Builders of linear positioning stages need a ready-made stepper motor lead screw actuator that bolts to a machine panel and moves a guided carriage. They want to fit one unit and plug it in. Step vibration must not pass hard into the panel, which would sound it out, and the controller must be able to see lost steps.

The stage guides the carriage, keeps it from turning and holds a hanging load when the current is off. It also supplies the stepper driver, a 5 V sensor rail, limit switches and the emergency stop. Nothing supports the actuator beyond the panel except the carriage.

The maker is a motion component firm with a machine shop, press shop, moulding, grinding, winding and assembly. Outside suppliers cover castings, forgings, extrusions, rubber, plating, circuit boards, magnets and standard parts.

| Item | Target or limit |
|---|---|
| Volume | 5,000 a year |
| Travel | 425 mm |
| Speed | 254 mm/s |
| Thrust near standstill | 105 N rated, 158 N peak, both ways |
| Payload, lifted | 5 kg |
| Travel per full step | 0.15 mm at most |
| Position readout | 0.01 mm of travel or finer, with index, differential signals |
| Supply | 24 V, 13 W averaged over the duty |
| Duty | moving 40% of the time, indoors, up to 40 °C |
| Mass | 1.0 kg at most |
| Room behind the panel, cables aside | 80 mm deep, 65 mm wide, 55 mm above the axis |
| Room in front of the panel | 500 mm |
| Panel | NEMA 23: M4 screws on a 47.14 mm square, 38.1 mm opening |
| Carriage | three M3 screws on a 22.2 mm circle |
| Plugs | motor: 4-way latching, 2.54 mm pitch; sensor: polarised latching 2 x 5, 2.54 mm pitch |

# The design

**1. The free screw sets the lead**

The screw stands out of the panel with no far bearing, so whirling limits its speed. I take a 9.525 mm stainless screw with a 6.6 mm core, about 0.40 kg/m, free over 455 mm.
- Bending stiffness: 193 GPa x π x 6.6⁴/64 = 18 N m².
- First whirl: 0.56 x √(18/0.40)/0.455² = 18 Hz, or about 1,090 rpm.

A 12.7 mm lead needs 1,200 rpm for 254 mm/s and would whirl. A ball screw of this diameter with a 10 mm lead needs 1,524 rpm. A 25.4 mm lead needs only 600 rpm. Five starts give a 5.08 mm pitch.

In compression, even with both ends taken as pinned over 430 mm, the screw buckles at π² x 18/0.43² = 960 N, six times the peak thrust.

The price is torque: 158 N x 25.4 mm/(2π x 0.75) = 0.85 N m. The efficiency of 0.75 needs PTFE grease, and a lead angle near 45° also back-drives. The stage holds the load, so I accept that.

**2. Direct drive from a short motor**

With 200 steps a turn, one step is 25.4/200 = 0.127 mm, so no gearing is needed. The 24 mm stack gives a 45 mm motor. Doubling the stack would give torque to spare, but the unit would then stand 93 mm behind the panel, where 80 mm is allowed.

The rotor has two 50-tooth cups half a pitch apart, with an axially magnetised ring between them. The stator has eight poles of six teeth. Each pole carries 32 turns of 0.6 mm wire on glass-filled nylon bobbins. I estimate 0.85 N m pull-out at 3 A rms, still to be tested.

The torque relies on an air gap of 0.08 mm:
- The stator bore is honed to 34.16 mm as a pack.
- The rotor is ground to 34 mm on its own journals.
- Each bell's spigot and bearing seat are turned in one chucking, true to 0.02 mm.

**3. Thrust goes through the motor bearings**

A separate thrust bearing would add length. Two 6902 bearings take the thrust instead, preloaded by a wave spring behind the rear one. Its 200 N exceeds the 158 N peak, so the rotor has no end play in either direction. The front bearing and its brass ring then see up to 200 + 158 = 358 N.

The ring is screwed in from inside the bell, so its collar keeps it captive. It is tightened until the spring lies flat, then turned back a quarter turn, which is 0.19 mm. The same ring has a lip that serves as the home stop for the nut.

**4. A screw that comes off**

A one-piece rotor and screw would have to be ground with 450 mm of thin thread hanging from it. I use a short hollow shaft with a 10° cone, 19 mm long. An M4 x 40 cap screw from the rear draws the lead screw in, with 8 mm of thread engaged. At 3 N m the cone should carry about 6 N m, to be tested, against 1.1 N m holding torque.

The shaft is stainless 303, because magnetic steel would short-circuit the ring magnet.

**5. The nut**

The nut is moulded acetal, 24 mm long. Its straight flanks offer π/4 x (8.29² − 6.9²) x 22/5.08 = 72 mm², so 158 N presses with about 2 MPa. Six flutes even out the wall and clear the carriage's screw heads.

Off a bare free end, an overrun with the current on would run the nut and drop a hanging load. An M4 x 10 screw therefore holds a 9 mm washer on the tip, and a flat step 1 mm inside the nut's mouth meets it at 427.7 mm. The washer is narrower than the thread, so the carriage still passes over it. The ends of the nut's thread bear on it with about 12 mm², or 13 MPa at 158 N. The nut's rubbing would turn the screw loose, so it gets removable thread locker. The stop adds 1 g at the tip, which lowers the first whirl by about 1%.

**6. Rubber between motor and panel**

Bolting the flange straight to the panel would pass every step into it. Two 2 mm steel plates are therefore bonded to a nitrile ring. Their ears are crossed at 90°: one pair takes the motor's screws, the other the panel's, and no metal joins them.
- Torsional stiffness: 1.3 MPa x π/32 x (54⁴ − 42.5⁴)/3.5 = 190 N m/rad.
- At 1.1 N m the motor twists 0.0058 rad, which moves the nut 0.023 mm.

The motor body should resonate near 140 Hz, while full speed gives 2,000 steps a second. Full steps meet that resonance at 140 x 0.127 = 18 mm/s, where the ring amplifies them, so the stage's driver must microstep there. Slow moves near resonance need testing.

**7. Reading the screw within 16.5 mm**

An encoder with its own bearings would need a coupling. A film disc on a hub, read by a slotted module, uses the motor's bearings. With 1,000 lines and four counts a line, one count is 25.4/4,000 = 0.0064 mm; 500 lines would give 0.0127 mm and miss the target. A small board with a line driver chip (not drawn) turns A, B and index into differential pairs. The socket is keyed, so a reversed plug stops before it reaches the pins.

**8. Leads**

Four 22 AWG leads are laced over the rear end turns and leave through a rubber grommet wedged in the bell. Spiral wrap takes them to the plug. No cable moves.

**How each family is made at 5,000 a year**
- Bells: die-cast A380, with draft outside and in the coil rooms; only registers, faces and holes are machined.
- Laminations: 0.5 mm electrical steel, stamped and interlocked in the die. A pierced last sheet parts each pack from the next.
- Shaft, lead screw, brass ring, hub: turned; the lead screw's thread is rolled. Shaft journals and screw cone are ground.
- Bobbins, nut, encoder base and cover: injection moulded.
- Damper: plates stamped, tapped and zinc plated, then the ring vulcanised between them. Grommet: moulded rubber.
- Driver board: FR4, etched, drilled and soldered.
- Bought: bearings, spring, magnet, screws, inserts, disc, module, connectors, wire and wrap.

**Order of assembly**
1. Fit bobbins to the stator pack, wind, splice and lace the leads with the grommet on them, varnish, hone the bore.
2. Bond cup, unmagnetised ring and second cup to the shaft. A fixture in the tooth gaps holds the half pitch while the bond cures. Grind, then press on the bearings.
3. Put spring, stator and rotor into the rear bell. Close with the front bell and its ring, and fit four M3 tie screws.
4. Set and lock the preload ring, then magnetise the rotor with one axial pulse.
5. Fit the damper, then the lead screw with its cap screw.
6. Fit encoder base, code wheel, reader and cover.
7. Grease the screw, run on the nut, screw on the end stop, latch the contacts into the plug and wind the wrap.

For service, the end stop is unscrewed and the nut runs off the free end. With the encoder cover off, the cap screw can be reached and the lead screw changed without opening the motor.

**Check against the brief**

| Target | Verdict |
|---|---|
| 5,000 a year | not shown; the tooling suits it, but cycle times for winding, honing and grinding must be worked out |
| Travel 425 mm | met, 426.7 mm with the nut still fully on the thread; the end stop follows at 427.7 mm |
| 254 mm/s | to be tested; 600 rpm is below whirl, but thrust falls with speed |
| 105 N rated, 158 N peak | to be tested; calculated for a greased thread. The peak takes all of the estimated 0.85 N m, so a lower result calls for a longer stack |
| 5 kg lifted | to be tested; 49 N against 105 N rated near standstill. At full speed it takes 0.26 N m, and the motor's torque at 600 rpm on 24 V must still be worked out |
| Step 0.15 mm | met, 0.127 mm |
| Readout 0.01 mm | met for fineness and index, 0.0064 mm at the screw; a step is 20 counts, so lost steps show. The differential pairs stay open until the line driver chip is chosen and placed on the board |
| 24 V, 13 W average | to be tested at full payload and speed; 11.6 W calculated. With half the current left on at rest, 10 W of estimated losses, plus 49 N x 0.254 m/s/0.75 x 20% = 3.3 W for lifting 5 kg during half of the moving time, would make 13.3 W and miss. The instructions therefore have the controller cut the motor current at every rest, once the stage holds the load: 2 x 0.64 Ω x (1.5 A)² x 60% = 1.7 W less |
| 40% duty at 40 °C | to be tested; winding estimated at 97 °C even with half the current left on at rest, wire class 155 |
| Vibration into the panel | to be tested |
| Mass 1.0 kg | to be tested; estimated 0.85 to 0.91 kg |
| Room behind the panel | met: 69 of 80 mm deep, 56.4 of 65 mm wide, 48.5 of 55 mm above the axis |
| Room in front | met, 449 of 500 mm with the end stop |
| Panel, carriage, plugs | met: M4 threads on the 47.14 mm square, a nut 30.6 mm across for the 38.1 mm opening, 3.2 mm holes on the 22.2 mm circle, 4-way and 2 x 5 plugs at 2.54 mm; two of the four panel holes are used |

**Trade-offs and open points**
- The nut has about 0.17 mm of axial play, and the encoder reads the screw, not the carriage. Fine positions should be approached from one side.
- Thrust stretches or squeezes the rubber ring, and the encoder does not see this movement. Its size is to be tested.
- Mounted level with the nut at home, the free tip sags about 1.2 mm by the screw's own bending, and the damper's tilt adds to that.
- A dry thread loses thrust and would miss the 158 N peak. This stays open: a regreasing interval must be worked out and put in the instructions before release.
- The damper does not centre in the panel's opening; its two screws place the axis.
- With every tolerance against it, an estimated 0.02 mm of the air gap remains, so bore, rotor and spigots need gauging.

The end stop is calculated for the peak thrust, not for a blow. I will not release the actuator until the stop has held a hanging 5 kg that runs into it at full speed.

design.py (build123d, millimetres) builds the pieces and their assembly, and ends with product, the parts list, where each made piece names the folder of its shop programs. Its other words: bodies: what moves as one, the first standing still; joins: how the copies of a body hold; joints: a tree, each at 0 in the pose drawn; flexible: thin and springy; stops: copies that meet at the end of a range; couples: gears, screws, belts and cables; cables: drawn only; order: each copy with the way it comes from, and how far; show: about six seconds of the product at work; stands: false if it is held, hung or bolted down; mounted: what a wall, door or bench holds; part_of: the larger machine; in_place: wound, tied or threaded where it sits; yearly: how many are made in a year; spec: the ratings, loads, sizes and flows of such a product; lead: screwed in along its way; drives: what moves each axis; tools: tool points with their payload; tolerances: datums, sizes and fits that matter, by piece. Part 1 of 2:

FILE: design.py
"""NEMA 23 stepper lead screw actuator with a flange damper and a differential kit encoder.

Pieces are built about the motor's axis as seen from behind: Z to the rear, Y up.
"""
import functools
import math

from build123d import *


# Motor outside; stations along the axis count from the flange's face to the rear
FRAME = 56.4  # NEMA 23
MOUNT_PITCH, MOUNT_HOLE = 47.14, 5  # NEMA 23
PILOT_D, PILOT_H = 38.1, 1.6  # NEMA 23
AXIS_Z = FRAME / 2
FLANGE_T, FLANGE_R = 5, 3.5
FRONT_BELL_L, STACK_L, REAR_BELL_L = 10, 24, 11
STACK_END = FRONT_BELL_L + STACK_L
MOTOR_L = STACK_END + REAR_BELL_L
FLAT_HALF, STEP_HALF, STEP_FOOT, STEP_R = 17.5, 18.8, 21.4, 1.2  # the corners, stepped in behind the mounting holes
TIE_AT = (-15, 24.8)  # one of four, each beside a mounting hole
TIE_D, TIE_L, TIE_HOLE, TIE_SEAT_D, TIE_SEAT_H = 3, 40, 3.4, 8, 3
CAST_DRAFT, CORE_DRAFT, MOULD_DRAFT = 1.5, 3.5, 1
LEAD_IN, DRILL_POINT = 0.3, 140
COARSE = {2.5: 0.45, 3: 0.5, 4: 0.7}  # ISO 261 pitches

# Stator and rotor
# The die interlocks the sheets and gauges each pack to 0.25 by one sheet more or fewer. The varnished stator's bore is then honed,
# and the rotor is ground on its journals, each true to 0.01; spigots, seats and journals are held so close that their plays leave the gap open
SHEET_T = 0.5
ROTOR_D, AIR_GAP, ROTOR_TEETH, TOOTH_GAP_D = 34, 0.08, 50, 1.3
STATOR_BORE = ROTOR_D + 2 * AIR_GAP
TOOTH_ANGLE = 360 / ROTOR_TEETH
POLES, POLE_TEETH, STEM_W, SHOE_HALF, STEM_START, YOKE_HALF, SLOT_MOUTH, SLOT_R = 8, 6, 6, 18.5, 19, 24.6, 1.9, 0.4
POLE_ANGLE = 360 / POLES
STATOR_SHEETS, CUP_SHEETS = round(STACK_L / SHEET_T), 17
DIMPLE_D, DIMPLE_H, DIMPLE_GRIP, DIMPLE_CIRCLE = 2.5, 0.25, 0.02, 25.5
MAGNET_BORE, MAGNET_D, MAGNET_T = 18.1, 32.5, 2
CUP_L = CUP_SHEETS * SHEET_T
STACK_MID = FRONT_BELL_L + STACK_L / 2
ROTOR_Y = STACK_MID - MAGNET_T / 2 - CUP_L  # 1 clear of either spigot
BOBBIN_WALL, BOBBIN_PLAY, BOBBIN_H, BOBBIN_DRAFT = 1, 0.05, 5, 0.5
LINER_L = STACK_L / 2 - 0.3
LACE_W, LACE_H, TWINE_D = 1, 0.45, 0.4
COIL_FROM, COIL_TO = STEM_START + BOBBIN_PLAY + BOBBIN_WALL, YOKE_HALF - BOBBIN_PLAY - BOBBIN_WALL
COIL_GAP, COIL_END, COIL_R, MAGNET_WIRE_D = 0.9, 4.2, 3.5, 0.6

# End bells inside
ROOM_HALF, FRONT_ROOM_H, REAR_ROOM_H, ROOM_R = 25.2, 6.2, 8, 0.8
BOSS_D, SPIGOT_D, SPIGOT_H = 35.2, STATOR_BORE - 0.02, 1.5
REAR_HOLE_D = 23
BEARING_BORE, BEARING_D, BEARING_W, BEARING_SPLIT, BALL_D = 15, 28, 7, (19.2, 19.7), 3.5  # 6902 ZZ, clearance C3
FRONT_BEARING_Y = 4
SEAT_D = BEARING_D + 0.01  # the middle of H7

# Limits of the sizes that centre the rotor in its gap, under and over
SEAT_BAND, JOURNAL_BAND = [-0.01, 0.011], [-0.002, 0.003]  # 28 H7, 15 k4
SPIGOT_BAND, SPIGOT_TRUE = [-0.008, 0.008], 0.02
GAP_BAND = [-0.005, 0.005]  # the stator's bore and the rotor's outside

# Wave spring behind the rear bearing
# Its 200 N exceed the peak thrust, so the rotor has no end play; an overload moves it 0.2 and lays the spring flat
SPRING_BORE, SPRING_D, SPRING_T, SPRING_WAVES, SPRING_FREE, SPRING_FITTED = 23.2, 27.6, 1.2, 4, 1.9, 1.4
REAR_SEAT_H = BEARING_W + SPRING_FITTED

# Preload ring: run in wet with thread locker to 1 N m, which lays the spring flat, then turned back a quarter turn and left to cure
RING_D, RING_PITCH, RING_L, RING_MOUTH = 26, 0.75, 5.5, 1
RING_BORE = 16.8
RING_Y = FRONT_BEARING_Y - RING_L
SPANNER_D, SPANNER_PITCH, SPANNER_H, RING_TURN = 2.5, 20.6, 3, 14
LIP_BORE, LIP_START, LIP_T = 10.6, 0.5, 2.5  # the home stop, which takes the whole end of the nut's barrel
LAND_D, LAND_T, LAND_STEP, RELIEF_D, RELIEF_W = 27.7, 0.8, 0.3, 24.8, 2 * RING_PITCH  # the collar that bears on the outer ring
RING_TRAVEL = 0.8
SEAT_START = FRONT_BEARING_Y - LAND_T - RING_TRAVEL

# Hollow shaft
SHAFT_FRONT, SHAFT_END = RING_Y + LIP_START + LIP_T + 1, 58.5
JOURNAL_D = BEARING_BORE + 0.003  # within k4
COLLAR_D, CORE_SEAT_D, CORE_FLAT, BOND = 19, 18, 8.5, 0.02  # both shoulders give the 6902 its abutment of 17 all round
NECK_D, NECK_Y = 14, STACK_END + BEARING_W + 0.5
STUB_D, STUB_FLAT, STUB_PLAY = 12.7, 6, 0.02
DRAW_D, DRAW_L, DRAW_HOLE, DRAW_SEAT_D, DRAW_SEAT_Y = 4, 40, 4.5, 8.5, 53
DRAW_WASHER_D, DRAW_WASHER_T = 8, 0.5  # ISO 7092 M4
CONE_ANGLE, CONE_L, CONE_RELIEF_D, CONE_TAP_L, CONE_DRILL_L = 10, 19, 6, 11, 13.5

# Lead screw, 3/8 in with a lead of 1 in
SCREW_D, LEAD, STARTS = 9.525, 25.4, 5
PITCH = LEAD / STARTS
SCREW_CORE, ROOT_W, THREAD_ANGLE, TIP_CHAMFER = 6.6, 1.7, 60, 0.8
CREST_R, CREST_RISE = 1.3, 0.03
CONE_SLOPE = math.tan(math.radians(CONE_ANGLE / 2))
CONE_END_D = SCREW_D - 2 * CONE_L * CONE_SLOPE

# Nut
NUT_L, NUT_BARREL_D, NUT_FLANGE_T, NUT_CORNER_R = 24, 16.5, 4.5, 4.2
NUT_FLUTES, NUT_FLUTE_R, NUT_DRAFT = 6, 4, 0.6
NUT_CIRCLE, NUT_HOLE, NUT_EDGE_R = 22.2, 3.2, 1
NUT_BORE, NUT_ROOT_D, NUT_MOUTH_D, NUT_MOUTH_L = 6.9, 9.8, 10.6, 1
HOME_GAP = 1
NUT_Y = RING_Y + LIP_START - HOME_GAP - NUT_L
STROKE = 84 * PITCH
TIP_Y = NUT_Y - STROKE
SCREW_L = SHAFT_FRONT + CONE_L - TIP_Y
END_STOP, STOP_SCREW_L = STROKE + NUT_MOUTH_L, 10  # the step in the nut's mouth meets a washer on the screw's tip

# Damper
PLATE_W, PLATE_T, PLATE_EAR_R, DAMPER_T = 55.5, 2, 4, 7.5  # the plain plates hold three threads of M4, good for 1.2 N m
INNER_PLATE_BORE = PILOT_D + 0.3
OUTER_PLATE_BORE, LOBE_REACH, LOBE_R = 46.5, 25, 8
RUBBER_D, RUBBER_BORE = 54, 42.5
DAMPER_SCREW_D, DAMPER_SCREW_L = 4, 8
WASHER_BORE, WASHER_D, WASHER_T = 4.3, 9, 0.8  # ISO 7089 M4

# Encoder housing; heights count from the motor's rear face
ENCODER_D, ENCODER_H, NOSE_TOP, NOSE_HALF, NOSE_R = 56.4, 16.5, 48.5, 9.8, 6
COVER_WALL, COVER_RIM, COVER_EDGE_R, COVER_PLAY = 1.5, 0.3, 1.5, 0.2
WINDOW_W, NOTCH_DEPTH = 13.6, 2.5
SOCKET_TOP = NOSE_TOP - NOTCH_DEPTH
BASE_T = 3
MODULE_SCREWS = [(-10.4, 30.4), (10.4, 30.4)]

# Encoder inside
BASE_SCREWS = [(-23, 0), (23, 0)]
COVER_SCREWS = [(-16.3, 23.8), (16.3, 23.8)]
BASE_BORE, BASE_PILOT_H = 19, 1.5
SMALL_D, SMALL_HOLE, SMALL_HEAD, BASE_SCREW_L, COVER_SCREW_L = 2.5, 2.8, 5.6, 6, 16
MODULE_SCREW_D, MODULE_SCREW_L = 3, 12
POST_D, RIB_T, RIB_L, LEDGE_GRIP, LEDGE_PLAY = 5, 0.9, 6, 1, 0.3
GUIDE_W, GUIDE_L, GUIDE_H, BASE_PLAY = 1.2, 6, 1.5, 0.1
DISC_D, DISC_T, DISC_H = 50.8, 0.2, 7.8
HUB_D, HUB_FLANGE_D, HUB_FLANGE_T, SET_D, SET_L, SET_H = 20, 23, 1.5, 3, 4, 4.4
HUB_Y = MOTOR_L + DISC_H - HUB_FLANGE_T
HUB_L = SHAFT_END - HUB_Y
MODULE_W, MODULE_FROM, MODULE_TO, MODULE_H, MODULE_EAR_H, MODULE_SLOT = 26.6, 19, 33.5, 10.2, 7, 1.8
BOARD_L, BOARD_W, BOARD_T, BOARD_AT, BOARD_H = 28, 11.2, 1.6, 35.4, 8.9
PIN_PITCH, PIN_W, PIN_HOLE, PIN_L, PIN_TAIL, HEADER_T = 2.54, 0.64, 1, 11.5, 3, 2.5  # 2.54 mm header
HEADER_H, MODULE_PIN_H, PIN_GRIP = 7, 12, 0.02
PIN_ROW = [(k - 2) * PIN_PITCH for k in range(5)]
HEADER_PINS = [(x, HEADER_H - BOARD_H + side * PIN_PITCH / 2) for x in PIN_ROW for side in (-1, 1)]
MODULE_PINS = [(x, MODULE_PIN_H - BOARD_H) for x in PIN_ROW]

# Socket for a polarised, latching 2 x 5 housing of 2.54 pitch: 12.7 x 5.08, with a key and latch 4 wide on its rear side
# Turned round, the key meets the base's sill before the pins are reached
SOCKET_T, SILL_L, KEYWAY_W, KEYWAY_H = 5.6, 2, 4.6, 1.5
SILL_H, WINDOW_TOP = HEADER_H - SOCKET_T / 2, HEADER_H + SOCKET_T / 2

# Motor lead
GROMMET_W, GROMMET_FOOT_W, GROMMET_LIP_W, GROMMET_LIP_T, GROMMET_SQUEEZE = 8.4, 10.4, 10.4, 1, 0.1
GROMMET_L = REAR_ROOM_H + GROMMET_SQUEEZE
WIRE_D, WIRE_STEP, WIRE_H, SLEEVE_D = 1.4, 1.4, 5.8, 2
WIRE_SLOT = (4 * WIRE_D - 0.2, WIRE_D - 0.4)  # grips the four leads
WRAP_D, WRAP_WALL, WRAP_TURNS, WRAP_GAP = 5.8, 1.1, 8, 0.4
WRAP_PATH = [(-2.5, 33), (-10, 38.5), (-15, 46), (-16.8, 57), (-15, 77), (-12.2, 97)]  # across and up from the axis
PLUG_W, PLUG_T, PLUG_L, PLUG_AT, PLUG_LEAN, PLUG_TWIST = 14, 4.6, 19, (-16.5, 107.5), 36, 52
CONTACT_W, CONTACT_L, CONTACT_Z = 1.8, 14, 1
LANCE_W, LANCE_T, LANCE_L, LANCE_Z, LANCE_CATCH = 0.8, 0.2, 4, 3, 0.35

BELOW = (Align.CENTER, Align.CENTER, Align.MAX)
ABOVE = (Align.CENTER, Align.CENTER, Align.MIN)


def turned(point, angle):
    x, y = point
    c, s = math.cos(math.radians(angle)), math.sin(math.radians(angle))
    return x * c - y * s, x * s + y * c


def slope(angle):
    return math.tan(math.radians(angle))


def drill_tip(d):
    return d / 2 / slope(DRILL_POINT / 2)


TIES = [turned(TIE_AT, 90 * k) for k in range(4)]
MOUNTS = [turned((MOUNT_PITCH / 2, MOUNT_PITCH / 2), 90 * k) for k in range(4)]
STATOR_DIMPLES = [(-x, y) for x, y in TIES]
ROTOR_DIMPLES = [turned((DIMPLE_CIRCLE / 2, 0), 45 + 90 * k) for k in range(4)]
SLOT_ANGLES = [(k + 0.5) * POLE_ANGLE for k in range(POLES)]
STATOR_GAPS = [turned((STATOR_BORE / 2, 0), pole * POLE_ANGLE + (k - POLE_TEETH / 2) * TOOTH_ANGLE) for pole in range(POLES) for k in range(1, POLE_TEETH)]
# The teeth stand a quarter pitch off the flat, so that a cup turned over stands half a pitch off the other
ROTOR_GAPS = [turned((0, ROTOR_D / 2), (k + 0.25) * TOOTH_ANGLE) for k in range(ROTOR_TEETH)]
BODY_CORNERS = [turned(p, 90 * k) for k in range(4) for p in [
    (FRAME / 2, FLAT_HALF), (FRAME / 2 - STEP_HALF + FLAT_HALF, STEP_HALF), (STEP_FOOT, STEP_HALF),
    (STEP_HALF, STEP_FOOT), (STEP_HALF, FRAME / 2 - STEP_HALF + FLAT_HALF), (FLAT_HALF, FRAME / 2)]]
NUT_HOLES = [turned((NUT_CIRCLE / 2, 0), 120 * k) for k in range(3)]


def slot_corners(angle, inset=0.0):
    """A winding slot between two poles."""
    half, side, yoke = math.radians(POLE_ANGLE / 2), STEM_W / 2 + inset, YOKE_HALF - inset
    shoe = (SHOE_HALF + inset - side * math.sin(half)) / math.cos(half)
    wall = [turned(p, -POLE_ANGLE / 2) for p in [(shoe, side), (yoke, side)]]
    return [turned(p, angle) for p in [*wall, (yoke / math.cos(half), 0), *[(u, -v) for u, v in wall[::-1]]]]


def rounded(corners, radius):
    with BuildSketch() as outline:
        Polygon(*corners, align=None)
        fillet(outline.vertices(), radius)
    return outline.sketch


def octagon(half):
    with BuildSketch() as outline:
        RegularPolygon(half, POLES, major_radius=False, rotation=POLE_ANGLE / 2)
    return outline.sketch


def shoe_outline(grow):
    """The line behind the eight pole shoes."""
    with BuildSketch() as outline:
        RegularPolygon(SHOE_HALF + grow, POLES, major_radius=False)
        RegularPolygon(STEM_START + grow, POLES, major_radius=False, rotation=POLE_ANGLE / 2, mode=Mode.INTERSECT)
    return outline.sketch


def encoder_outline(inset):
    """A circle round the disc that narrows to a nose with round corners."""
    reach, nose_y = ENCODER_D / 2 - inset, NOSE_TOP - NOSE_R
    lean = math.degrees(math.atan2(nose_y, NOSE_HALF) - math.acos((ENCODER_D / 2 - NOSE_R) / math.hypot(NOSE_HALF, nose_y)))
    start, off = turned((reach, 0), lean), turned((NOSE_R - inset, 0), lean)
    end, top = (NOSE_HALF + off[0], nose_y + off[1]), (NOSE_HALF, NOSE_TOP - inset)
    left = lambda p: (-p[0], p[1])
    with BuildSketch() as outline:
        with BuildLine():
            ThreePointArc(left(start), (0, -reach), start)
            Line(start, end)
            RadiusArc(end, top, inset - NOSE_R)
            Line(top, left(top))
            RadiusArc(left(top), left(end), inset - NOSE_R)
            Line(left(end), left(start))
        make_face()
    return outline.sketch


def revolved(profile):
    """A solid of revolution about Z from (diameter, z) corners."""
    with BuildPart() as solid:
        with BuildSketch(Plane.XZ):
            Polygon(*[(d / 2, z) for d, z in profile], align=None)
        revolve(axis=Axis.Z)
    return solid.part


def drafted(outline, start, end, draft):
    """An outline drawn from one height to another, narrowing by the draft."""
    with BuildPart() as solid:
        extrude(Pos(0, 0, start) * outline, amount=abs(end - start), dir=(0, 0, math.copysign(1, end - start)), taper=draft)
    return solid.part


def groove_half(floor_d, d):
    """Half the width of a thread's groove at a diameter."""
    return ROOT_W / 2 + abs(d - floor_d) / 2 * slope(THREAD_ANGLE / 2)


def groove_section(floor_d, open_d):
    """A trapezoid from the groove's floor to where it opens."""
    wide = groove_half(floor_d, open_d)
    with BuildSketch() as section:
        Polygon((floor_d / 2, -ROOT_W / 2), (open_d / 2, -wide), (open_d / 2, wide), (floor_d / 2, ROOT_W / 2), align=None)
    return section.sketch


def crest_centre():
    """Of the round between flank and crest: its radius, and its distance from the groove's middle."""
    top = SCREW_D / 2 + CREST_RISE
    return top - CREST_R, groove_half(SCREW_CORE, 2 * top) + CREST_R * slope(45 - THREAD_ANGLE / 4)


def screw_section():
    """The screw's groove, whose flanks round over into the crests."""
    radius, wide = crest_centre()
    out, back = turned((CREST_R, 0), 90 - THREAD_ANGLE / 2)
    with BuildSketch() as section:
        with BuildLine():
            for side in (1, -1):
                flank_end, crest = (radius + out, side * (wide - back)), (radius + CREST_R, side * wide)
                Line((SCREW_CORE / 2, side * ROOT_W / 2), flank_end)
                RadiusArc(flank_end, crest, -side * CREST_R)
                Line(crest, (crest[0] + LEAD_IN, crest[1]))
            for r, half in [(SCREW_CORE / 2, ROOT_W / 2), (radius + CREST_R + LEAD_IN, wide)]:
                Line((r, -half), (r, half))
        make_face()
    return section.sketch


def thread_groove(section, floor_d):
    """One turn of a groove."""
    with BuildPart() as groove:
        with BuildLine() as path:
            Helix(LEAD, LEAD, floor_d / 2)
        sweep(Plane.XZ * section, path=path.line, is_frenet=True)
    return groove.part


# ---- Motor

def coil_room(depth):
    """The ring-shaped room for the end turns, sunk from z = 0 round the bearing boss."""
    with BuildPart() as room:
        with BuildSketch() as outline:
            add(octagon(ROOM_HALF))
            fillet(outline.vertices(), 4 * ROOM_R)
        extrude(amount=depth, taper=CORE_DRAFT)
        Cone(BOSS_D / 2, BOSS_D / 2 + depth * slope(CORE_DRAFT), depth, align=ABOVE, mode=Mode.SUBTRACT)
        fillet(room.edges().group_by(Axis.Z)[-1], ROOM_R)
    return room.part


def front_bell_body(stock=0.0):
    """The front bell as it is cast, without holes; stock is left on its faces and registers."""
    with BuildPart() as bell:
        add(drafted(rounded([turned((FRAME / 2, FRAME / 2), 90 * k) for k in range(4)], FLANGE_R), -stock, FLANGE_T, CAST_DRAFT))
        add(drafted(rounded(BODY_CORNERS, STEP_R), -stock, FRONT_BELL_L + stock, CAST_DRAFT))
        with Locations(Location((0, 0, FRONT_BELL_L + stock), (180, 0, 0))):
            add(coil_room(FRONT_ROOM_H + stock), mode=Mode.SUBTRACT)
    return bell.part


def make_front_bell():
    top = FRONT_BELL_L + SPIGOT_H
    with BuildPart() as bell:
        add(front_bell_body())
        add(revolved([(0, -PILOT_H), (PILOT_D - 2 * LEAD_IN, -PILOT_H), (PILOT_D, LEAD_IN - PILOT_H), (PILOT_D, 0), (0, 0)]))
        add(revolved([(0, FRONT_BELL_L), (SPIGOT_D, FRONT_BELL_L), (SPIGOT_D, top - LEAD_IN), (SPIGOT_D - 2 * LEAD_IN, top), (0, top)]))
        # Thread for the preload ring, then the bearing's seat
        add(revolved([(0, -PILOT_H), (RING_D + 2 * RING_MOUTH, -PILOT_H), (RING_D, RING_MOUTH - PILOT_H), (RING_D, SEAT_START), (SEAT_D, SEAT_START),
                      (SEAT_D, top - LEAD_IN), (SEAT_D + 2 * LEAD_IN, top), (0, top)]), mode=Mode.SUBTRACT)
        with Locations(*MOUNTS):
            Hole(MOUNT_HOLE / 2)
        with Locations(*TIES):
            Hole(TIE_HOLE / 2)
            Cylinder(TIE_SEAT_D / 2, TIE_SEAT_H, align=ABOVE, mode=Mode.SUBTRACT)
    return bell.part


def notch_outline(low, high, grow=0.0):
    """The dovetail that holds the grommet in the rear bell's wall, between two heights."""
    flare = (GROMMET_FOOT_W - GROMMET_W) / 2 / (FRAME / 2 - ROOM_HALF)
    half = lambda y: GROMMET_W / 2 + (FRAME / 2 - y) * flare + grow
    with BuildSketch() as outline:
        Polygon((-half(low), low), (half(low), low), (half(high), high), (-half(high), high), align=None)
    return outline.sketch


def grommet_notch(stock):
    return drafted(notch_outline(ROOM_HALF - 2, FRAME / 2 + 1), -stock, REAR_ROOM_H, CAST_DRAFT)


def rear_bell_body(stock=0.0):
    """The rear bell as it is cast, without holes; stock is left on its faces and registers."""
    with BuildPart() as bell:
        add(drafted(rounded(BODY_CORNERS, STEP_R), -stock, REAR_BELL_L + stock, CAST_DRAFT))
        with Locations((0, 0, -stock)):
            add(coil_room(REAR_ROOM_H + stock), mode=Mode.SUBTRACT)
        add(grommet_notch(stock), mode=Mode.SUBTRACT)
    return bell.part


def make_rear_bell():
    with BuildPart() as bell:
        add(rear_bell_body())
        add(revolved([(0, -SPIGOT_H), (SPIGOT_D - 2 * LEAD_IN, -SPIGOT_H), (SPIGOT_D, LEAD_IN - SPIGOT_H), (SPIGOT_D, 0), (0, 0)]))
        # Seat for bearing and wave spring, then the bore that centres the encoder
        add(revolved([(0, -SPIGOT_H), (SEAT_D + 2 * LEAD_IN, -SPIGOT_H), (SEAT_D, LEAD_IN - SPIGOT_H), (SEAT_D, REAR_SEAT_H), (REAR_HOLE_D, REAR_SEAT_H),
                      (REAR_HOLE_D, REAR_BELL_L - LEAD_IN), (REAR_HOLE_D + 2 * LEAD_IN, REAR_BELL_L), (0, REAR_BELL_L)]), mode=Mode.SUBTRACT)
        with Locations(*TIES):
            Hole(TIE_D / 2)
        with Locations(*[(x, y, REAR_BELL_L) for x, y in BASE_SCREWS]):
            Cylinder(SMALL_D / 2, REAR_BELL_L / 2, align=BELOW, mode=Mode.SUBTRACT)
    return bell.part


def pack_sheet(outline, dimples, last):
    """A sheet whose half-sheared pegs press into the next one. The last of a pack is pierced there, which parts it from the next pack."""
    with BuildPart() as sheet:
        extrude(outline, amount=SHEET_T)
        with Locations(*dimples):
            Cylinder(DIMPLE_D / 2, SHEET_T if last else DIMPLE_H, align=ABOVE, mode=Mode.SUBTRACT)
            if not last:
                with Locations((0, 0, SHEET_T)):
                    Cylinder((DIMPLE_D + DIMPLE_GRIP) / 2, DIMPLE_H, align=ABOVE)
    return sheet.part


def stator_outline():
    with BuildSketch() as outline:
        add(rounded(BODY_CORNERS, STEP_R))
        Circle(STATOR_BORE / 2, mode=Mode.SUBTRACT)
        for angle in SLOT_ANGLES:
            add(rounded(slot_corners(angle), SLOT_R), mode=Mode.SUBTRACT)
        with PolarLocations(SHOE_HALF, POLES, POLE_ANGLE / 2):
            Rectangle(2 * SLOT_MOUTH, SLOT_MOUTH, mode=Mode.SUBTRACT)
        with Locations(*STATOR_GAPS):
            Circle(TOOTH_GAP_D / 2, mode=Mode.SUBTRACT)
        with Locations(*TIES):
            Circle(TIE_HOLE / 2, mode=Mode.SUBTRACT)
    return outline.sketch


def make_stator_lamination():
    return pack_sheet(stator_outline(), STATOR_DIMPLES, last=False)


def make_stator_end_lamination():
    return pack_sheet(stator_outline(), STATOR_DIMPLES, last=True)


def rotor_bore():
    """A round hole with one flat, bonded to the shaft."""
    with BuildSketch() as bore:
        Circle(CORE_SEAT_D / 2 + BOND)
        with Locations((0, CORE_FLAT + BOND)):
            Rectangle(CORE_SEAT_D, CORE_SEAT_D, align=(Align.CENTER, Align.MIN), mode=Mode.SUBTRACT)
    return bore.sketch


def rotor_outline():
    with BuildSketch() as outline:
        Circle(ROTOR_D / 2)
        add(rotor_bore(), mode=Mode.SUBTRACT)
        with Locations(*ROTOR_GAPS):
            Circle(TOOTH_GAP_D / 2, mode=Mode.SUBTRACT)
    return outline.sketch


def make_rotor_lamination():
    return pack_sheet(rotor_outline(), ROTOR_DIMPLES, last=False)


ROTOR_EDGE = [(ROTOR_D, 0), (ROTOR_D, SHEET_T - LEAD_IN), (ROTOR_D - 2 * LEAD_IN, SHEET_T)]


def make_rotor_end_lamination():
    """Its holes mark the face of a cup that looks away from the magnet, and its chamfer leads the rotor into the stator."""
    with BuildPart() as sheet:
        add(pack_sheet(rotor_outline(), ROTOR_DIMPLES, last=True))
        add(revolved([*ROTOR_EDGE[1:], (ROTOR_D + 1, SHEET_T), (ROTOR_D + 1, SHEET_T - LEAD_IN)]), mode=Mode.SUBTRACT)
    return sheet.part


def lacing_grooves():
    """One under each pole's end turns, through which the twine goes round bobbin, coil and leads."""
    with BuildPart() as grooves:
        with PolarLocations((STEM_START + YOKE_HALF) / 2, POLES):
            Box(YOKE_HALF - STEM_START + 1, LACE_W, LACE_H, align=BELOW)
    return grooves.part


def make_bobbin():
    """Half of the coil former: z = 0 lies on the stack's end, and the liners reach into the slots."""
    inside = BOBBIN_PLAY + BOBBIN_WALL
    with BuildPart() as trough:
        add(drafted(octagon(YOKE_HALF - inside), -BOBBIN_WALL, -BOBBIN_H, 0))
        add(drafted(shoe_outline(inside), -BOBBIN_WALL, -BOBBIN_H, 0), mode=Mode.SUBTRACT)
    with BuildPart() as bobbin:
        add(drafted(octagon(YOKE_HALF - BOBBIN_PLAY), 0, -BOBBIN_H, MOULD_DRAFT))
        add(drafted(shoe_outline(BOBBIN_PLAY), 0, -BOBBIN_H, -MOULD_DRAFT), mode=Mode.SUBTRACT)
        add(trough.part, mode=Mode.SUBTRACT)
        with PolarLocations(0, POLES, POLE_ANGLE / 2):
            add(drafted(rounded(slot_corners(0, BOBBIN_PLAY), SLOT_R), 0, LINER_L, BOBBIN_DRAFT))
            window = rounded(slot_corners(0, inside), SLOT_R / 2)
            add(drafted(window, 0, LINER_L, -BOBBIN_DRAFT), mode=Mode.SUBTRACT)
            add(drafted(window, 0, -BOBBIN_WALL, 0), mode=Mode.SUBTRACT)
        # The winding needle passes through the slots' mouths
        with BuildSketch(Plane.YZ.offset(SHOE_HALF - 1), mode=Mode.PRIVATE) as mouth:
            side = [(SLOT_MOUTH / 2 + abs(z) * slope(MOULD_DRAFT), z) for z in (-BOBBIN_H, 0, LINER_L)]
            Polygon(*side, *[(-y, z) for y, z in side[::-1]], align=None)
        with PolarLocations(0, POLES, POLE_ANGLE / 2):
            add(extrude(mouth.sketch, amount=3, mode=Mode.PRIVATE), mode=Mode.SUBTRACT)
        add(lacing_grooves(), mode=Mode.SUBTRACT)
    return bobbin.part


def make_coil():
    """Thirty-two turns round one pole and its liners, which fill the slot up to the needle's gap; the pole points along X."""
    wide, long = STEM_W + 2 * (BOBBIN_PLAY + BOBBIN_WALL), STACK_L + 2 * BOBBIN_WALL
    with BuildPart() as coil:
        for x in (COIL_FROM, COIL_TO):
            with BuildSketch(Plane.YZ.offset(x)):
                RectangleRounded(2 * x * slope(POLE_ANGLE / 2) - COIL_GAP, long + 2 * COIL_END, COIL_R)
        loft(ruled=True)
        Box(FRAME, wide, long, mode=Mode.SUBTRACT)
    return coil.part


def shaft_outside():
    """(diameter, z) from the front to the rear."""
    c, shoulder = LEAD_IN, FRONT_BEARING_Y + BEARING_W
    return [(JOURNAL_D - 2 * c, SHAFT_FRONT), (JOURNAL_D, SHAFT_FRONT + c), (JOURNAL_D, shoulder), (COLLAR_D, shoulder), (COLLAR_D, ROTOR_Y),
            (CORE_SEAT_D, ROTOR_Y), (CORE_SEAT_D, STACK_END - c), (CORE_SEAT_D - 2 * c, STACK_END), (JOURNAL_D, STACK_END), (JOURNAL_D, NECK_Y),
            (NECK_D, NECK_Y + 1), (NECK_D, HUB_Y), (STUB_D - STUB_PLAY, HUB_Y), (STUB_D - STUB_PLAY, SHAFT_END - c), (STUB_D - STUB_PLAY - 2 * c, SHAFT_END)]


CONE_BORE_Y = SHAFT_FRONT + (SCREW_D - CONE_RELIEF_D) / 2 / CONE_SLOPE
RELIEF_Y = CONE_BORE_Y + 2


def make_shaft():
    point = drill_tip(CONE_RELIEF_D - DRAW_HOLE)
    with BuildPart() as shaft:
        add(revolved([*shaft_outside(), (DRAW_SEAT_D, SHAFT_END), (DRAW_SEAT_D, DRAW_SEAT_Y), (DRAW_HOLE, DRAW_SEAT_Y), (DRAW_HOLE, RELIEF_Y + point),
                      (CONE_RELIEF_D, RELIEF_Y), (CONE_RELIEF_D, CONE_BORE_Y), (SCREW_D, SHAFT_FRONT)]))
        # One flat keys the rotor cups, the other takes the hub's set screw
        for flat, start, end in [(CORE_FLAT, ROTOR_Y, STACK_END), (STUB_FLAT, HUB_Y, SHAFT_END)]:
            with Locations((0, flat, start)):
                Box(COLLAR_D, COLLAR_D, end - start, align=(Align.CENTER, Align.MIN, Align.MIN), mode=Mode.SUBTRACT)
    return shaft.part


def make_preload_ring():
    """It is screwed in from inside the bell, and its collar keeps it there."""
    c, neck, lip_end = RING_PITCH * 2 / 3, RING_L - LAND_T, LIP_START + LIP_T
    with BuildPart() as ring:
        add(revolved([(0, 0), (RING_D - 2 * c, 0), (RING_D, c), (RING_D, neck - RELIEF_W), (RELIEF_D, neck - RELIEF_W), (RELIEF_D, neck),
                      (LAND_D, neck), (LAND_D, RING_L), (0, RING_L)]))
        # Recess for the nut's barrel, the lip, room for the shaft's nose, and a step that clears the bearing's shield
        add(revolved([(0, 0), (RING_BORE, 0), (RING_BORE, LIP_START), (LIP_BORE + 2 * LEAD_IN, LIP_START), (LIP_BORE, LIP_START + LEAD_IN), (LIP_BORE, lip_end),
                      (RING_BORE, lip_end), (RING_BORE, RING_L - LAND_STEP), (REAR_HOLE_D, RING_L - LAND_STEP), (REAR_HOLE_D, RING_L), (0, RING_L)]), mode=Mode.SUBTRACT)
        with PolarLocations(SPANNER_PITCH / 2, 2):
            add(revolved([(0, 0), (SPANNER_D, 0), (SPANNER_D, SPANNER_H), (0, SPANNER_H + drill_tip(SPANNER_D))]), mode=Mode.SUBTRACT)
    return ring.part


def make_grommet():
    """Rubber of 80 Shore A. The bell's dovetail squeezes it onto the leads, and a pull wedges it tighter."""
    with BuildPart() as grommet:
        with BuildSketch() as outline:
            add(notch_outline(ROOM_HALF, FRAME / 2, GROMMET_SQUEEZE))
            with Locations((0, FRAME / 2)):
                Rectangle(GROMMET_LIP_W, GROMMET_LIP_T, align=(Align.CENTER, Align.MIN))
        extrude(amount=GROMMET_L, taper=CAST_DRAFT)
        with BuildSketch(Plane.XZ):
            with Locations((0, WIRE_H)):
                SlotOverall(*WIRE_SLOT)
        extrude(amount=-FRAME, mode=Mode.SUBTRACT)
    return grommet.part


# ---- Lead screw and nut

def make_lead_screw():
    """The free end stands at z = 0. The thread runs out along the cone."""
    over, groove = SCREW_D + 0.4, thread_groove(screw_section(), SCREW_CORE)
    with BuildPart() as turn:
        Cylinder(SCREW_D / 2, LEAD, align=ABOVE)
        with Locations(*[(0, 0, k * PITCH) for k in range(-STARTS, STARTS + 1)]):
            add(groove, mode=Mode.SUBTRACT)
    first, *others = [Pos(0, 0, k * LEAD) * turn.solid() for k in range(-1, math.ceil(SCREW_L / LEAD))]
    with BuildPart() as screw:
        add(first.fuse(*others, glue=True))
        add(revolved([(0, 0), (SCREW_D - 2 * TIP_CHAMFER, 0), (over, TIP_CHAMFER + 0.2), (over, SCREW_L - (over - CONE_END_D) / 2 / CONE_SLOPE),
                      (CONE_END_D, SCREW_L), (0, SCREW_L)]), mode=Mode.INTERSECT)
        # Tapped alike at both ends, for the end stop and for the retaining screw
        core, floor = DRAW_D - COARSE[DRAW_D], SCREW_L - CONE_DRILL_L
        add(revolved([(0, 0), (DRAW_D, 0), (DRAW_D, CONE_TAP_L), (core, CONE_TAP_L), (core, CONE_DRILL_L), (0, CONE_DRILL_L + drill_tip(core))]), mode=Mode.SUBTRACT)
        add(revolved([(0, SCREW_L), (DRAW_D, SCREW_L), (DRAW_D, SCREW_L - CONE_TAP_L), (core, SCREW_L - CONE_TAP_L), (core, floor), (0, floor - drill_tip(core))]), mode=Mode.SUBTRACT)
    return screw.part


def nut_body():
    """The nut without its thread; the flange's face lies at z = 0, and the mould parts at its back."""
    with BuildSketch() as flange:
        RegularPolygon(NUT_CIRCLE / 2 + 2 * NUT_CORNER_R, 3)
        fillet(flange.vertices(), NUT_CORNER_R)
    with BuildSketch() as barrel:
        Circle(NUT_BARREL_D / 2)
        with PolarLocations(NUT_CIRCLE / 2, NUT_FLUTES):
            Circle(NUT_FLUTE_R, mode=Mode.SUBTRACT)  # they even the wall, and clear the heads of the load's screws
    with BuildPart() as nut:
        add(drafted(flange.sketch, NUT_FLANGE_T, 0, MOULD_DRAFT))
        fillet(nut.edges().group_by(Axis.Z)[0], NUT_EDGE_R)
        add(drafted(barrel.sketch, NUT_FLANGE_T, NUT_L, NUT_DRAFT))
        with Locations(*NUT_HOLES):
            Hole(NUT_HOLE / 2)
        # The front mouth has a flat floor, which meets the end stop
        add(revolved([(0, 0), (NUT_MOUTH_D, 0), (NUT_MOUTH_D, NUT_MOUTH_L), (NUT_BORE, NUT_MOUTH_L), (NUT_BORE, NUT_L - NUT_MOUTH_L), (NUT_MOUTH_D, NUT_L), (0, NUT_L)]), mode=Mode.SUBTRACT)
    return nut.part


def threaded(blank):
    """Cuts the nut's five grooves, which lie half a pitch off the screw's."""
    groove = thread_groove(groove_section(NUT_ROOT_D, NUT_BORE - 0.4), NUT_ROOT_D)
    with BuildPart() as nut:
        add(blank)
        with Locations(*[(0, 0, (k + 0.5) * PITCH) for k in range(-STARTS - 1, STARTS + 1)]):
            add(groove, mode=Mode.SUBTRACT)
    return nut.part


def make_nut():
    return threaded(nut_body())


# ---- Damper

def plate_outline():
    """A square with two ears; its other two corners are rounded right off."""
    with BuildSketch() as outline:
        Circle(PLATE_W / 2)
        with PolarLocations(0, 2):
            Rectangle(PLATE_W / 2, PLATE_W / 2, align=(Align.MIN, Align.MIN))
        fillet([v for v in outline.vertices() if math.hypot(v.X, v.Y) > 0.6 * PLATE_W], PLATE_EAR_R)
        with Locations(*MOUNTS[::2]):
            Circle(DAMPER_SCREW_D / 2, mode=Mode.SUBTRACT)  # M4 on the NEMA 23 square
    return outline.sketch


def lobe_corners():
    """The opening's two lobes, toward the ears: where each leaves the circle, its point, and where it comes back."""
    spread = math.degrees(math.acos((OUTER_PLATE_BORE / 2 - LOBE_R) / (LOBE_REACH - LOBE_R)))
    point = OUTER_PLATE_BORE / 2 / math.cos(math.radians(spread))
    return [[turned((OUTER_PLATE_BORE / 2, 0), a - spread), turned((point, 0), a), turned((OUTER_PLATE_BORE / 2, 0), a + spread)] for a in (45, 225)]


def plate_opening():
    """The outer plate's opening, whose lobes key it to the rubber."""
    lobes = lobe_corners()
    with BuildSketch() as opening:
        with BuildLine():
            for lobe, following in zip(lobes, lobes[::-1]):
                FilletPolyline(*lobe, radius=LOBE_R)
                RadiusArc(lobe[-1], following[0], -OUTER_PLATE_BORE / 2)
        make_face()
    return opening.sketch


def make_inner_plate():
    with BuildPart() as plate:
        with BuildSketch():
            add(plate_outline())
            Circle(INNER_PLATE_BORE / 2, mode=Mode.SUBTRACT)  # centres on the NEMA 23 pilot
        extrude(amount=PLATE_T)
    return plate.part


def make_outer_plate():
    with BuildPart() as plate:
        with BuildSketch():
            add(plate_outline())
            add(plate_opening(), mode=Mode.SUBTRACT)
        extrude(amount=PLATE_T)
    return plate.part


def make_damper_ring():
    """Nitrile of 65 Shore A, about 190 N m/rad."""
    with BuildPart() as ring:
        extrude(plate_opening(), amount=PLATE_T, dir=(0, 0, 1))
        with Locations((0, 0, PLATE_T)):
            Cylinder(RUBBER_D / 2, DAMPER_T - 2 * PLATE_T, align=ABOVE)
        Hole(RUBBER_BORE / 2)
    return ring.part


# ---- Encoder

def make_encoder_base():
    with BuildPart() as base:
        with BuildSketch():
            add(encoder_outline(COVER_WALL + COVER_PLAY))
            add(block(WINDOW_W, SOCKET_TOP, NOSE_TOP), mode=Mode.SUBTRACT)
        extrude(amount=BASE_T)
        Cylinder(REAR_HOLE_D / 2 - BASE_PLAY, BASE_PILOT_H, align=BELOW)
        chamfer(base.edges().group_by(Axis.Z)[0], LEAD_IN)
        # The sill is the socket's plain wall
        extrude(Pos(0, 0, BASE_T) * block(WINDOW_W - 2 * COVER_PLAY, SOCKET_TOP - SILL_L, SOCKET_TOP), amount=SILL_H - BASE_T)
        chamfer(base.edges().filter_by(Axis.X).filter_by_position(Axis.Y, SOCKET_TOP - 0.1, NOSE_TOP).sort_by(Axis.Z)[-1], LEAD_IN)
        # A stop and two guides locate the optical module
        with BuildSketch(Plane.XY.offset(BASE_T)):
            with Locations((0, MODULE_FROM)):
                Rectangle(MODULE_W / 2, GUIDE_W, align=(Align.CENTER, Align.MAX))
            with Locations(*[(side * (MODULE_W / 2 + BASE_PLAY + GUIDE_W / 2), MODULE_TO) for side in (-1, 1)]):
                Rectangle(GUIDE_W, GUIDE_L, align=(Align.CENTER, Align.MAX))
        extrude(amount=GUIDE_H)
        Hole(BASE_BORE / 2)
        with Locations(*BASE_SCREWS):
            Hole(SMALL_HOLE / 2)
        for screws, d in [(MODULE_SCREWS, MODULE_SCREW_D), (COVER_SCREWS, SMALL_D)]:
            with Locations(*screws):
                Cylinder((d + 1) / 2, BASE_T, align=ABOVE, mode=Mode.SUBTRACT)  # for brass inserts
    return base.part


def block(width, low, high):
    """A rectangle that is centred across, from one height above the axis to another."""
    with BuildSketch() as outline:
        with Locations((0, low)):
            Rectangle(width, high - low, align=(Align.CENTER, Align.MIN))
    return outline.sketch


def cover_room():
    """What the cover leaves hollow, with the window for the plug."""
    roof = ENCODER_H - COVER_WALL
    with BuildPart() as room:
        add(drafted(encoder_outline(COVER_WALL), COVER_RIM, roof, MOULD_DRAFT))
        fillet(room.edges().group_by(Axis.Z)[-1], COVER_WALL / 3)
        # The socket's side and rear walls, its window and its keyway; the plug's latch catches under the rear wall
        add(drafted(block(WINDOW_W + 2 * COVER_WALL, SOCKET_TOP - COVER_WALL, NOSE_TOP), BASE_T + LEAD_IN, roof, -MOULD_DRAFT / 2), mode=Mode.SUBTRACT)
        add(drafted(block(WINDOW_W, NOSE_TOP - NOSE_R, NOSE_TOP + 1), WINDOW_TOP, COVER_RIM, -MOULD_DRAFT))
        add(drafted(block(KEYWAY_W, NOSE_TOP - NOSE_R, NOSE_TOP + 1), WINDOW_TOP, WINDOW_TOP + KEYWAY_H, MOULD_DRAFT))
        # Posts for the two screws
        with Locations(*[(x, y, BASE_T) for x, y in COVER_SCREWS]):
            Cone(POST_D / 2, POST_D / 2 + (ENCODER_H - BASE_T) * slope(MOULD_DRAFT / 2), ENCODER_H - BASE_T, align=ABOVE, mode=Mode.SUBTRACT)
        # Two ribs tie them to the wall, and two keep the board down when the plug is pulled
        ledges = [(side * (BOARD_L / 2 - LEDGE_GRIP), BOARD_AT + BOARD_T + LEDGE_PLAY + RIB_T / 2) for side in (-1, 1)]
        with Locations(*[(x + math.copysign(RIB_L / 2, x), y) for x, y in COVER_SCREWS + ledges]):
            add(drafted(block(RIB_L, -RIB_T / 2, RIB_T / 2), BASE_T + LEAD_IN, ENCODER_H, -MOULD_DRAFT / 2), mode=Mode.SUBTRACT)
    return room.part


def post_bore():
    top = ENCODER_H - (SMALL_HEAD - SMALL_HOLE) / 2
    return revolved([(0, BASE_T), (SMALL_HOLE + 2 * (top - BASE_T) * slope(0.6), BASE_T), (SMALL_HOLE, top), (0, top)])


def make_encoder_cover():
    with BuildPart() as cover:
        add(drafted(encoder_outline(0), COVER_RIM, ENCODER_H, MOULD_DRAFT))
        fillet(cover.edges().group_by(Axis.Z)[-1], COVER_EDGE_R)
        add(cover_room(), mode=Mode.SUBTRACT)
        # The notch in the nose, where a finger presses the plug's latch
        add(drafted(block(WINDOW_W, SOCKET_TOP, NOSE_TOP + 1), WINDOW_TOP, ENCODER_H, -MOULD_DRAFT), mode=Mode.SUBTRACT)
        with Locations(*[(x, y, ENCODER_H) for x, y in COVER_SCREWS]):
            Cone(SMALL_HOLE / 2, SMALL_HEAD / 2, (SMALL_HEAD - SMALL_HOLE) / 2, align=BELOW, mode=Mode.SUBTRACT)
        with Locations(*COVER_SCREWS):
            add(post_bore(), mode=Mode.SUBTRACT)
    return cover.part


def make_hub():
    c = LEAD_IN
    with BuildPart() as hub:
        add(revolved([(STUB_D + 2 * c, 0), (HUB_FLANGE_D, 0), (HUB_FLANGE_D, HUB_FLANGE_T), (HUB_D, HUB_FLANGE_T), (HUB_D, HUB_L - c), (HUB_D - 2 * c, HUB_L), (STUB_D, HUB_L), (STUB_D, c)]))
        with Locations((0, 0, SET_H)):
            Cylinder(SET_D / 2, HUB_D, rotation=(-90, 0, 0), align=ABOVE, mode=Mode.SUBTRACT)
    return hub.part


def make_driver_board():
    with BuildPart() as board:
        with BuildSketch():
            Rectangle(BOARD_L, BOARD_W)
            with Locations(*HEADER_PINS, *MODULE_PINS):
                Circle(PIN_HOLE / 2, mode=Mode.SUBTRACT)
        extrude(amount=BOARD_T)
    return board.part


# ---- Bought parts

def tube(bore, outside, length):
    return revolved([(bore, 0), (outside, 0), (outside, length), (bore, length)])


def make_bearing_inner_ring():
    with BuildPart() as ring:
        add(tube(BEARING_BORE, BEARING_SPLIT[0], BEARING_W))
        with Locations((0, 0, BEARING_W / 2)):
            Torus((BEARING_BORE + BEARING_D) / 4, BALL_D / 2 + 0.01, mode=Mode.SUBTRACT)
    return ring.part


def make_bearing_outer_ring():
    """With its shields, and the row of balls drawn as one bead."""
    c, bore = LEAD_IN, BEARING_SPLIT[1]
    with BuildPart() as ring:
        add(revolved([(bore, 0), (BEARING_D - 2 * c, 0), (BEARING_D, c), (BEARING_D, BEARING_W - c), (BEARING_D - 2 * c, BEARING_W), (bore, BEARING_W)]))
        with Locations((0, 0, BEARING_W / 2)):
            Torus((BEARING_BORE + BEARING_D) / 4, BALL_D / 2)
    return ring.part


def make_magnet():
    return tube(MAGNET_BORE, MAGNET_D, MAGNET_T)


def make_wave_spring():
    """Three nested turns as one band, at its free height."""
    rise, steps = SPRING_FREE - SPRING_T, range(0, 360, 15)
    with BuildPart() as spring:
        with BuildLine() as rims:
            for d in (SPRING_BORE, SPRING_D):
                Spline(*[(*turned((d / 2, 0), a), rise * math.sin(math.radians(a * SPRING_WAVES / 2)) ** 2) for a in steps], periodic=True)
        add(Solid.extrude(Face.make_surface_from_curves(*rims.edges()), (0, 0, SPRING_T)))
    return spring.part


def make_washer():
    return tube(WASHER_BORE, WASHER_D, WASHER_T)


def make_retaining_washer():
    return tube(WASHER_BORE, DRAW_WASHER_D, DRAW_WASHER_T)


def make_code_disc():
    return tube(HUB_D + 2 * BOND, DISC_D, DISC_T)


def shank(d, length, top=0.0):
    end = 0.12 * d
    return [(0, -length), (d - 2 * end, -length), (d, end - length), (d, top)]


def pan_screw(d, length):
    head_d, head_h = {2.5: (5, 2.1), 3: (5.6, 2.4), 4: (8, 3.1)}[d]  # ISO 7045
    with BuildPart() as screw:
        add(revolved([*shank(d, length), (head_d, 0), (head_d, head_h), (0, head_h)]))
        fillet(screw.edges().group_by(Axis.Z)[-1], 0.55 * head_h)
        with BuildSketch(Plane.XY.offset(head_h)):
            for angle in (0, 90):
                Rectangle(0.55 * head_d, 0.2 * d, rotation=angle)
        extrude(amount=-0.6 * head_h, mode=Mode.SUBTRACT)
    return screw.part


def socket_screw(profile, key, depth):
    with BuildPart() as screw:
        add(revolved(profile))
        with BuildSketch(Plane.XY.offset(profile[-1][1])):
            RegularPolygon(key / 2, 6, major_radius=False)
        extrude(amount=-depth, mode=Mode.SUBTRACT)
    return screw.part


def make_retaining_screw():
    return socket_screw([*shank(DRAW_D, DRAW_L), (7, 0), (7, 3.6), (6.3, 4), (0, 4)], 3, 2.2)  # ISO 4762


def make_cover_screw():
    return socket_screw([*shank(SMALL_D, COVER_SCREW_L, (SMALL_D - SMALL_HEAD) / 2), (SMALL_HEAD, 0), (0, 0)], 1.5, 1.1)  # ISO 10642


def make_set_screw():
    return socket_screw([*shank(SET_D, SET_L), (0, 0)], 1.5, 1.2)  # ISO 4026


def insert(d):
    return revolved([(d, 0), (d + 1, 0), (d + 1, -BASE_T), (d, -BASE_T)])


def make_optical_module():
    """Stands on the base at z = 0; the disc runs in its slot, and two feet carry the board."""
    with BuildPart() as module:
        extrude(block(MODULE_W, MODULE_FROM, MODULE_TO), amount=MODULE_H)
        with Locations((0, 0, DISC_H + DISC_T / 2 - BASE_T)):
            Cylinder(DISC_D / 2 + 0.8, MODULE_SLOT, mode=Mode.SUBTRACT)
        with Locations(*[(side * (MODULE_W / 2 - 1.5), MODULE_TO, 0) for side in (-1, 1)]):
            Box(3, BOARD_AT - MODULE_TO, MODULE_H, align=(Align.CENTER, Align.MIN, Align.MIN))
        with Locations(*[(x, y, MODULE_H) for x, y in MODULE_SCREWS]):
            Box(7, 7, MODULE_H - MODULE_EAR_H, align=BELOW, mode=Mode.SUBTRACT)
            Hole(MODULE_SCREW_D / 2 + 0.1)
        with Locations(*[(x, MODULE_TO, MODULE_PIN_H - BASE_T) for x in PIN_ROW]):
            Box(PIN_W, BOARD_AT + BOARD_T + 1 - MODULE_TO, PIN_W, align=(Align.CENTER, Align.MIN, Align.CENTER))
    return module.part


def make_header_body():
    with BuildPart() as body:
        with BuildSketch():
            with Locations((0, HEADER_H - BOARD_H)):
                Rectangle(len(PIN_ROW) * PIN_PITCH, 2 * PIN_PITCH)
            with Locations(*HEADER_PINS):
                Rectangle(PIN_W - PIN_GRIP, PIN_W - PIN_GRIP, mode=Mode.SUBTRACT)
        extrude(amount=HEADER_T)
    return body.part


def make_header_pin():
    with BuildPart() as pin:
        Box(PIN_W, PIN_W, PIN_L, align=ABOVE)
        chamfer(pin.edges().group_by(Axis.Z)[-1], PIN_W / 4)
    return pin.part


PLUG_WAYS = [(k - 1.5) * PIN_PITCH for k in range(4)]

def make_plug():
    """The leads enter at z = 0; the mating plug enters the shroud and latches in its window."""
    with BuildPart() as plug:
        Box(PLUG_W, PLUG_T, PLUG_L, align=ABOVE)
        fillet(plug.edges().filter_by(Axis.Z), 0.4)
        with Locations((0, -PLUG_T / 2, PLUG_L - 7)):
            Box(4, 1.2, 1.2)
        with Locations((0, 0, PLUG_L)):
            Box(PLUG_W - 3, PLUG_T - 1.8, PLUG_L / 2, align=BELOW, mode=Mode.SUBTRACT)
        with Locations((0, -PLUG_T / 2, PLUG_L - 3.2)):
            Box(3, 2, 2.6, mode=Mode.SUBTRACT)
        with Locations(*[(x, 0) for x in PLUG_WAYS]):
            Box(CONTACT_W, CONTACT_W, PLUG_L, align=ABOVE, mode=Mode.SUBTRACT)
        # Windows in the back for the contacts' lances
        with Locations(*[(x, PLUG_T / 2, CONTACT_Z + LANCE_Z) for x in PLUG_WAYS]):
            Box(1.5 * LANCE_W, PLUG_T, LANCE_L, align=ABOVE, mode=Mode.SUBTRACT)
    return plug.part


def make_contact():
    """Its lance is pressed in on the way and springs out into the housing's window."""
    back, root = CONTACT_W / 2, LANCE_Z + LANCE_L
    with BuildPart() as contact:
        Box(CONTACT_W, CONTACT_W, CONTACT_L / 2, align=ABOVE)
        Box(PIN_W, PIN_W, CONTACT_L, align=ABOVE)
        Cylinder(WIRE_D / 2 + 0.05, CONTACT_L / 4, align=ABOVE, mode=Mode.SUBTRACT)
        with Locations((0, back, LANCE_Z - LANCE_T)):
            Box(1.5 * LANCE_W, 2 * LANCE_CATCH, LANCE_L - LANCE_T, align=ABOVE, mode=Mode.SUBTRACT)
        with BuildSketch(Plane.YZ):
            Polygon((back - LANCE_T, root), (back + LANCE_CATCH - LANCE_T, LANCE_Z), (back + LANCE_CATCH, LANCE_Z), (back, root), align=None)
        extrude(amount=LANCE_W / 2, both=True)
    return contact.part


@functools.cache
def wrap_path():
    with BuildLine() as path:
        Spline(*[(x, 0, z) for x, z in WRAP_PATH])
    return path.edge()


def beside_wrap(share, out, back):
    """A point off the wrap's centre line, toward +X and toward the rear; the line runs on straight past its ends."""
    path, on = wrap_path(), min(max(share, 0), 1)
    return path @ on + (path % on) * (share - on) * path.length + Vector(0, 1, 0).cross(path % on) * out + Vector(0, back, 0)


def make_spiral_wrap():
    """A band wound round the four leads, cut square at both ends."""
    gap, sections = WRAP_GAP / wrap_path().length, []
    for angle in range(-420, 360 * WRAP_TURNS + 90, 30):
        turns = angle / 360
        low, high = turns / WRAP_TURNS + gap, (turns + 1) / WRAP_TURNS
        corners = [(share, WRAP_D / 2) for share in (low, (low + high) / 2, high)]
        corners += [(share, r - WRAP_WALL) for share, r in corners[::-1]]
        sections.append(Wire.make_polygon([beside_wrap(share, *turned((r, 0), angle)) for share, r in corners]))
    with BuildPart() as wrap:
        add(Solid.make_loft(sections))
        for end, way in [(0, -1), (1, 1)]:
            split(bisect_by=Plane(wrap_path() @ end, z_dir=(wrap_path() % end) * way), keep=Keep.BOTTOM)
    return wrap.part


# ---- Places

def aft(y, x=0.0, up=0.0, turn=0.0):
    """On the axis or beside it (as seen from behind), with the piece's Z to the rear."""
    return Location((0, y, AXIS_Z), (90, 180, 0)) * Location((x, up, 0), (0, 0, turn))


def fore(y, x=0.0, up=0.0):
    """The same, turned over about the upright."""
    return aft(y, x, up) * Rot(0, 180, 0)


WIRE_Y = STACK_END + WIRE_H
WRAP_PLACE = Location((0, WIRE_Y, AXIS_Z))
PLUG_PLACE = Location((PLUG_AT[0], WIRE_Y, AXIS_Z + PLUG_AT[1]), (0, -PLUG_LEAN, PLUG_TWIST))
BOARD_PLACE = aft(MOTOR_L + BOARD_H, 0, BOARD_AT) * Rot(-90, 0, 180)
DAMPER_SCREWS = MOUNTS[1::2]
WASHER_PLACES = [*[aft(FLANGE_T, *at) for at in DAMPER_SCREWS], aft(TIP_Y - WASHER_T)]  # the last one is the end stop
CUP_PLACES = [fore(STACK_MID - MAGNET_T / 2), aft(STACK_MID + MAGNET_T / 2)]  # back to back on the magnet

if __name__ == "__main__":
    stator_lamination, rotor_lamination, rotor_end_lamination = make_stator_lamination(), make_rotor_lamination(), make_rotor_end_lamination()
    bobbin, coil = make_bobbin(), make_coil()
    bearing_inner, bearing_outer = make_bearing_inner_ring(), make_bearing_outer_ring()
    tie_screw, damper_screw = pan_screw(TIE_D, TIE_L), pan_screw(DAMPER_SCREW_D, DAMPER_SCREW_L)
    base_screw, module_screw, cover_screw = pan_screw(SMALL_D, BASE_SCREW_L), pan_screw(MODULE_SCREW_D, MODULE_SCREW_L), make_cover_screw()
    washer, header_pin, contact = make_washer(), make_header_pin(), make_contact()
    module_insert, cover_insert = insert(MODULE_SCREW_D), insert(SMALL_D)
    assembly = Compound(children=[
        aft(0) * make_front_bell(),  # Front bell-1
        aft(STACK_END) * make_rear_bell(),  # Rear bell-1
        *[aft(FRONT_BELL_L + k * SHEET_T) * stator_lamination for k in range(STATOR_SHEETS - 1)],  # Stator lamination
        aft(STACK_END - SHEET_T) * make_stator_end_lamination(),  # Stator end lamination-1
        aft(FRONT_BELL_L) * bobbin,  # Bobbin-1
        fore(STACK_END) * bobbin,  # Bobbin-2
        *[aft(STACK_MID, turn=k * POLE_ANGLE) * coil for k in range(POLES)],  # Coil
        *[fore(TIE_SEAT_H, *at) * tie_screw for at in TIES],  # Tie screw
        aft(STACK_END) * make_grommet(),  # Grommet-1
        aft(0) * make_shaft(),  # Shaft-1
        *[cup * Pos(0, 0, k * SHEET_T) * rotor_lamination for cup in CUP_PLACES for k in range(CUP_SHEETS - 1)],  # Rotor lamination
        *[cup * Pos(0, 0, CUP_L - SHEET_T) * rotor_end_lamination for cup in CUP_PLACES],  # Rotor end lamination
        aft(ROTOR_Y + CUP_L) * make_magnet(),  # Magnet-1
        *[aft(y) * bearing_inner for y in (FRONT_BEARING_Y, STACK_END)],  # Bearing inner ring
        *[aft(y) * bearing_outer for y in (FRONT_BEARING_Y, STACK_END)],  # Bearing outer ring
        aft(STACK_END + BEARING_W - (SPRING_FREE - SPRING_FITTED) / 2) * make_wave_spring(),  # Wave spring-1
        aft(RING_Y, turn=RING_TURN) * make_preload_ring(),  # Preload ring-1
        aft(TIP_Y) * make_lead_screw(),  # Lead screw-1
        aft(DRAW_SEAT_Y + DRAW_WASHER_T) * make_retaining_screw(),  # Retaining screw-1
        aft(NUT_Y) * make_nut(),  # Nut-1
        fore(TIP_Y - WASHER_T) * pan_screw(DRAW_D, STOP_SCREW_L),  # Stop screw-1
        aft(-PLATE_T, turn=90) * make_inner_plate(),  # Inner plate-1
        aft(-DAMPER_T) * make_damper_ring(),  # Damper ring-1
        aft(-DAMPER_T) * make_outer_plate(),  # Outer plate-1
        *[place * washer for place in WASHER_PLACES],  # Washer
        aft(DRAW_SEAT_Y) * make_retaining_washer(),  # Retaining washer-1
        *[aft(FLANGE_T + WASHER_T, *at) * damper_screw for at in DAMPER_SCREWS],  # Damper screw
        aft(MOTOR_L) * make_encoder_base(),  # Encoder base-1
        *[aft(MOTOR_L + BASE_T, *at) * module_insert for at in MODULE_SCREWS],  # Module insert
        *[aft(MOTOR_L + BASE_T, *at) * cover_insert for at in COVER_SCREWS],  # Cover insert
        *[aft(MOTOR_L + BASE_T, *at) * base_screw for at in BASE_SCREWS],  # Base screw
        aft(HUB_Y) * make_hub(),  # Hub-1
        aft(MOTOR_L + DISC_H) * make_code_disc(),  # Code disc-1
        aft(HUB_Y + SET_H, 0, STUB_FLAT + SET_L) * Rot(-90, 0, 0) * make_set_screw(),  # Set screw-1
        aft(MOTOR_L + BASE_T) * make_optical_module(),  # Optical module-1
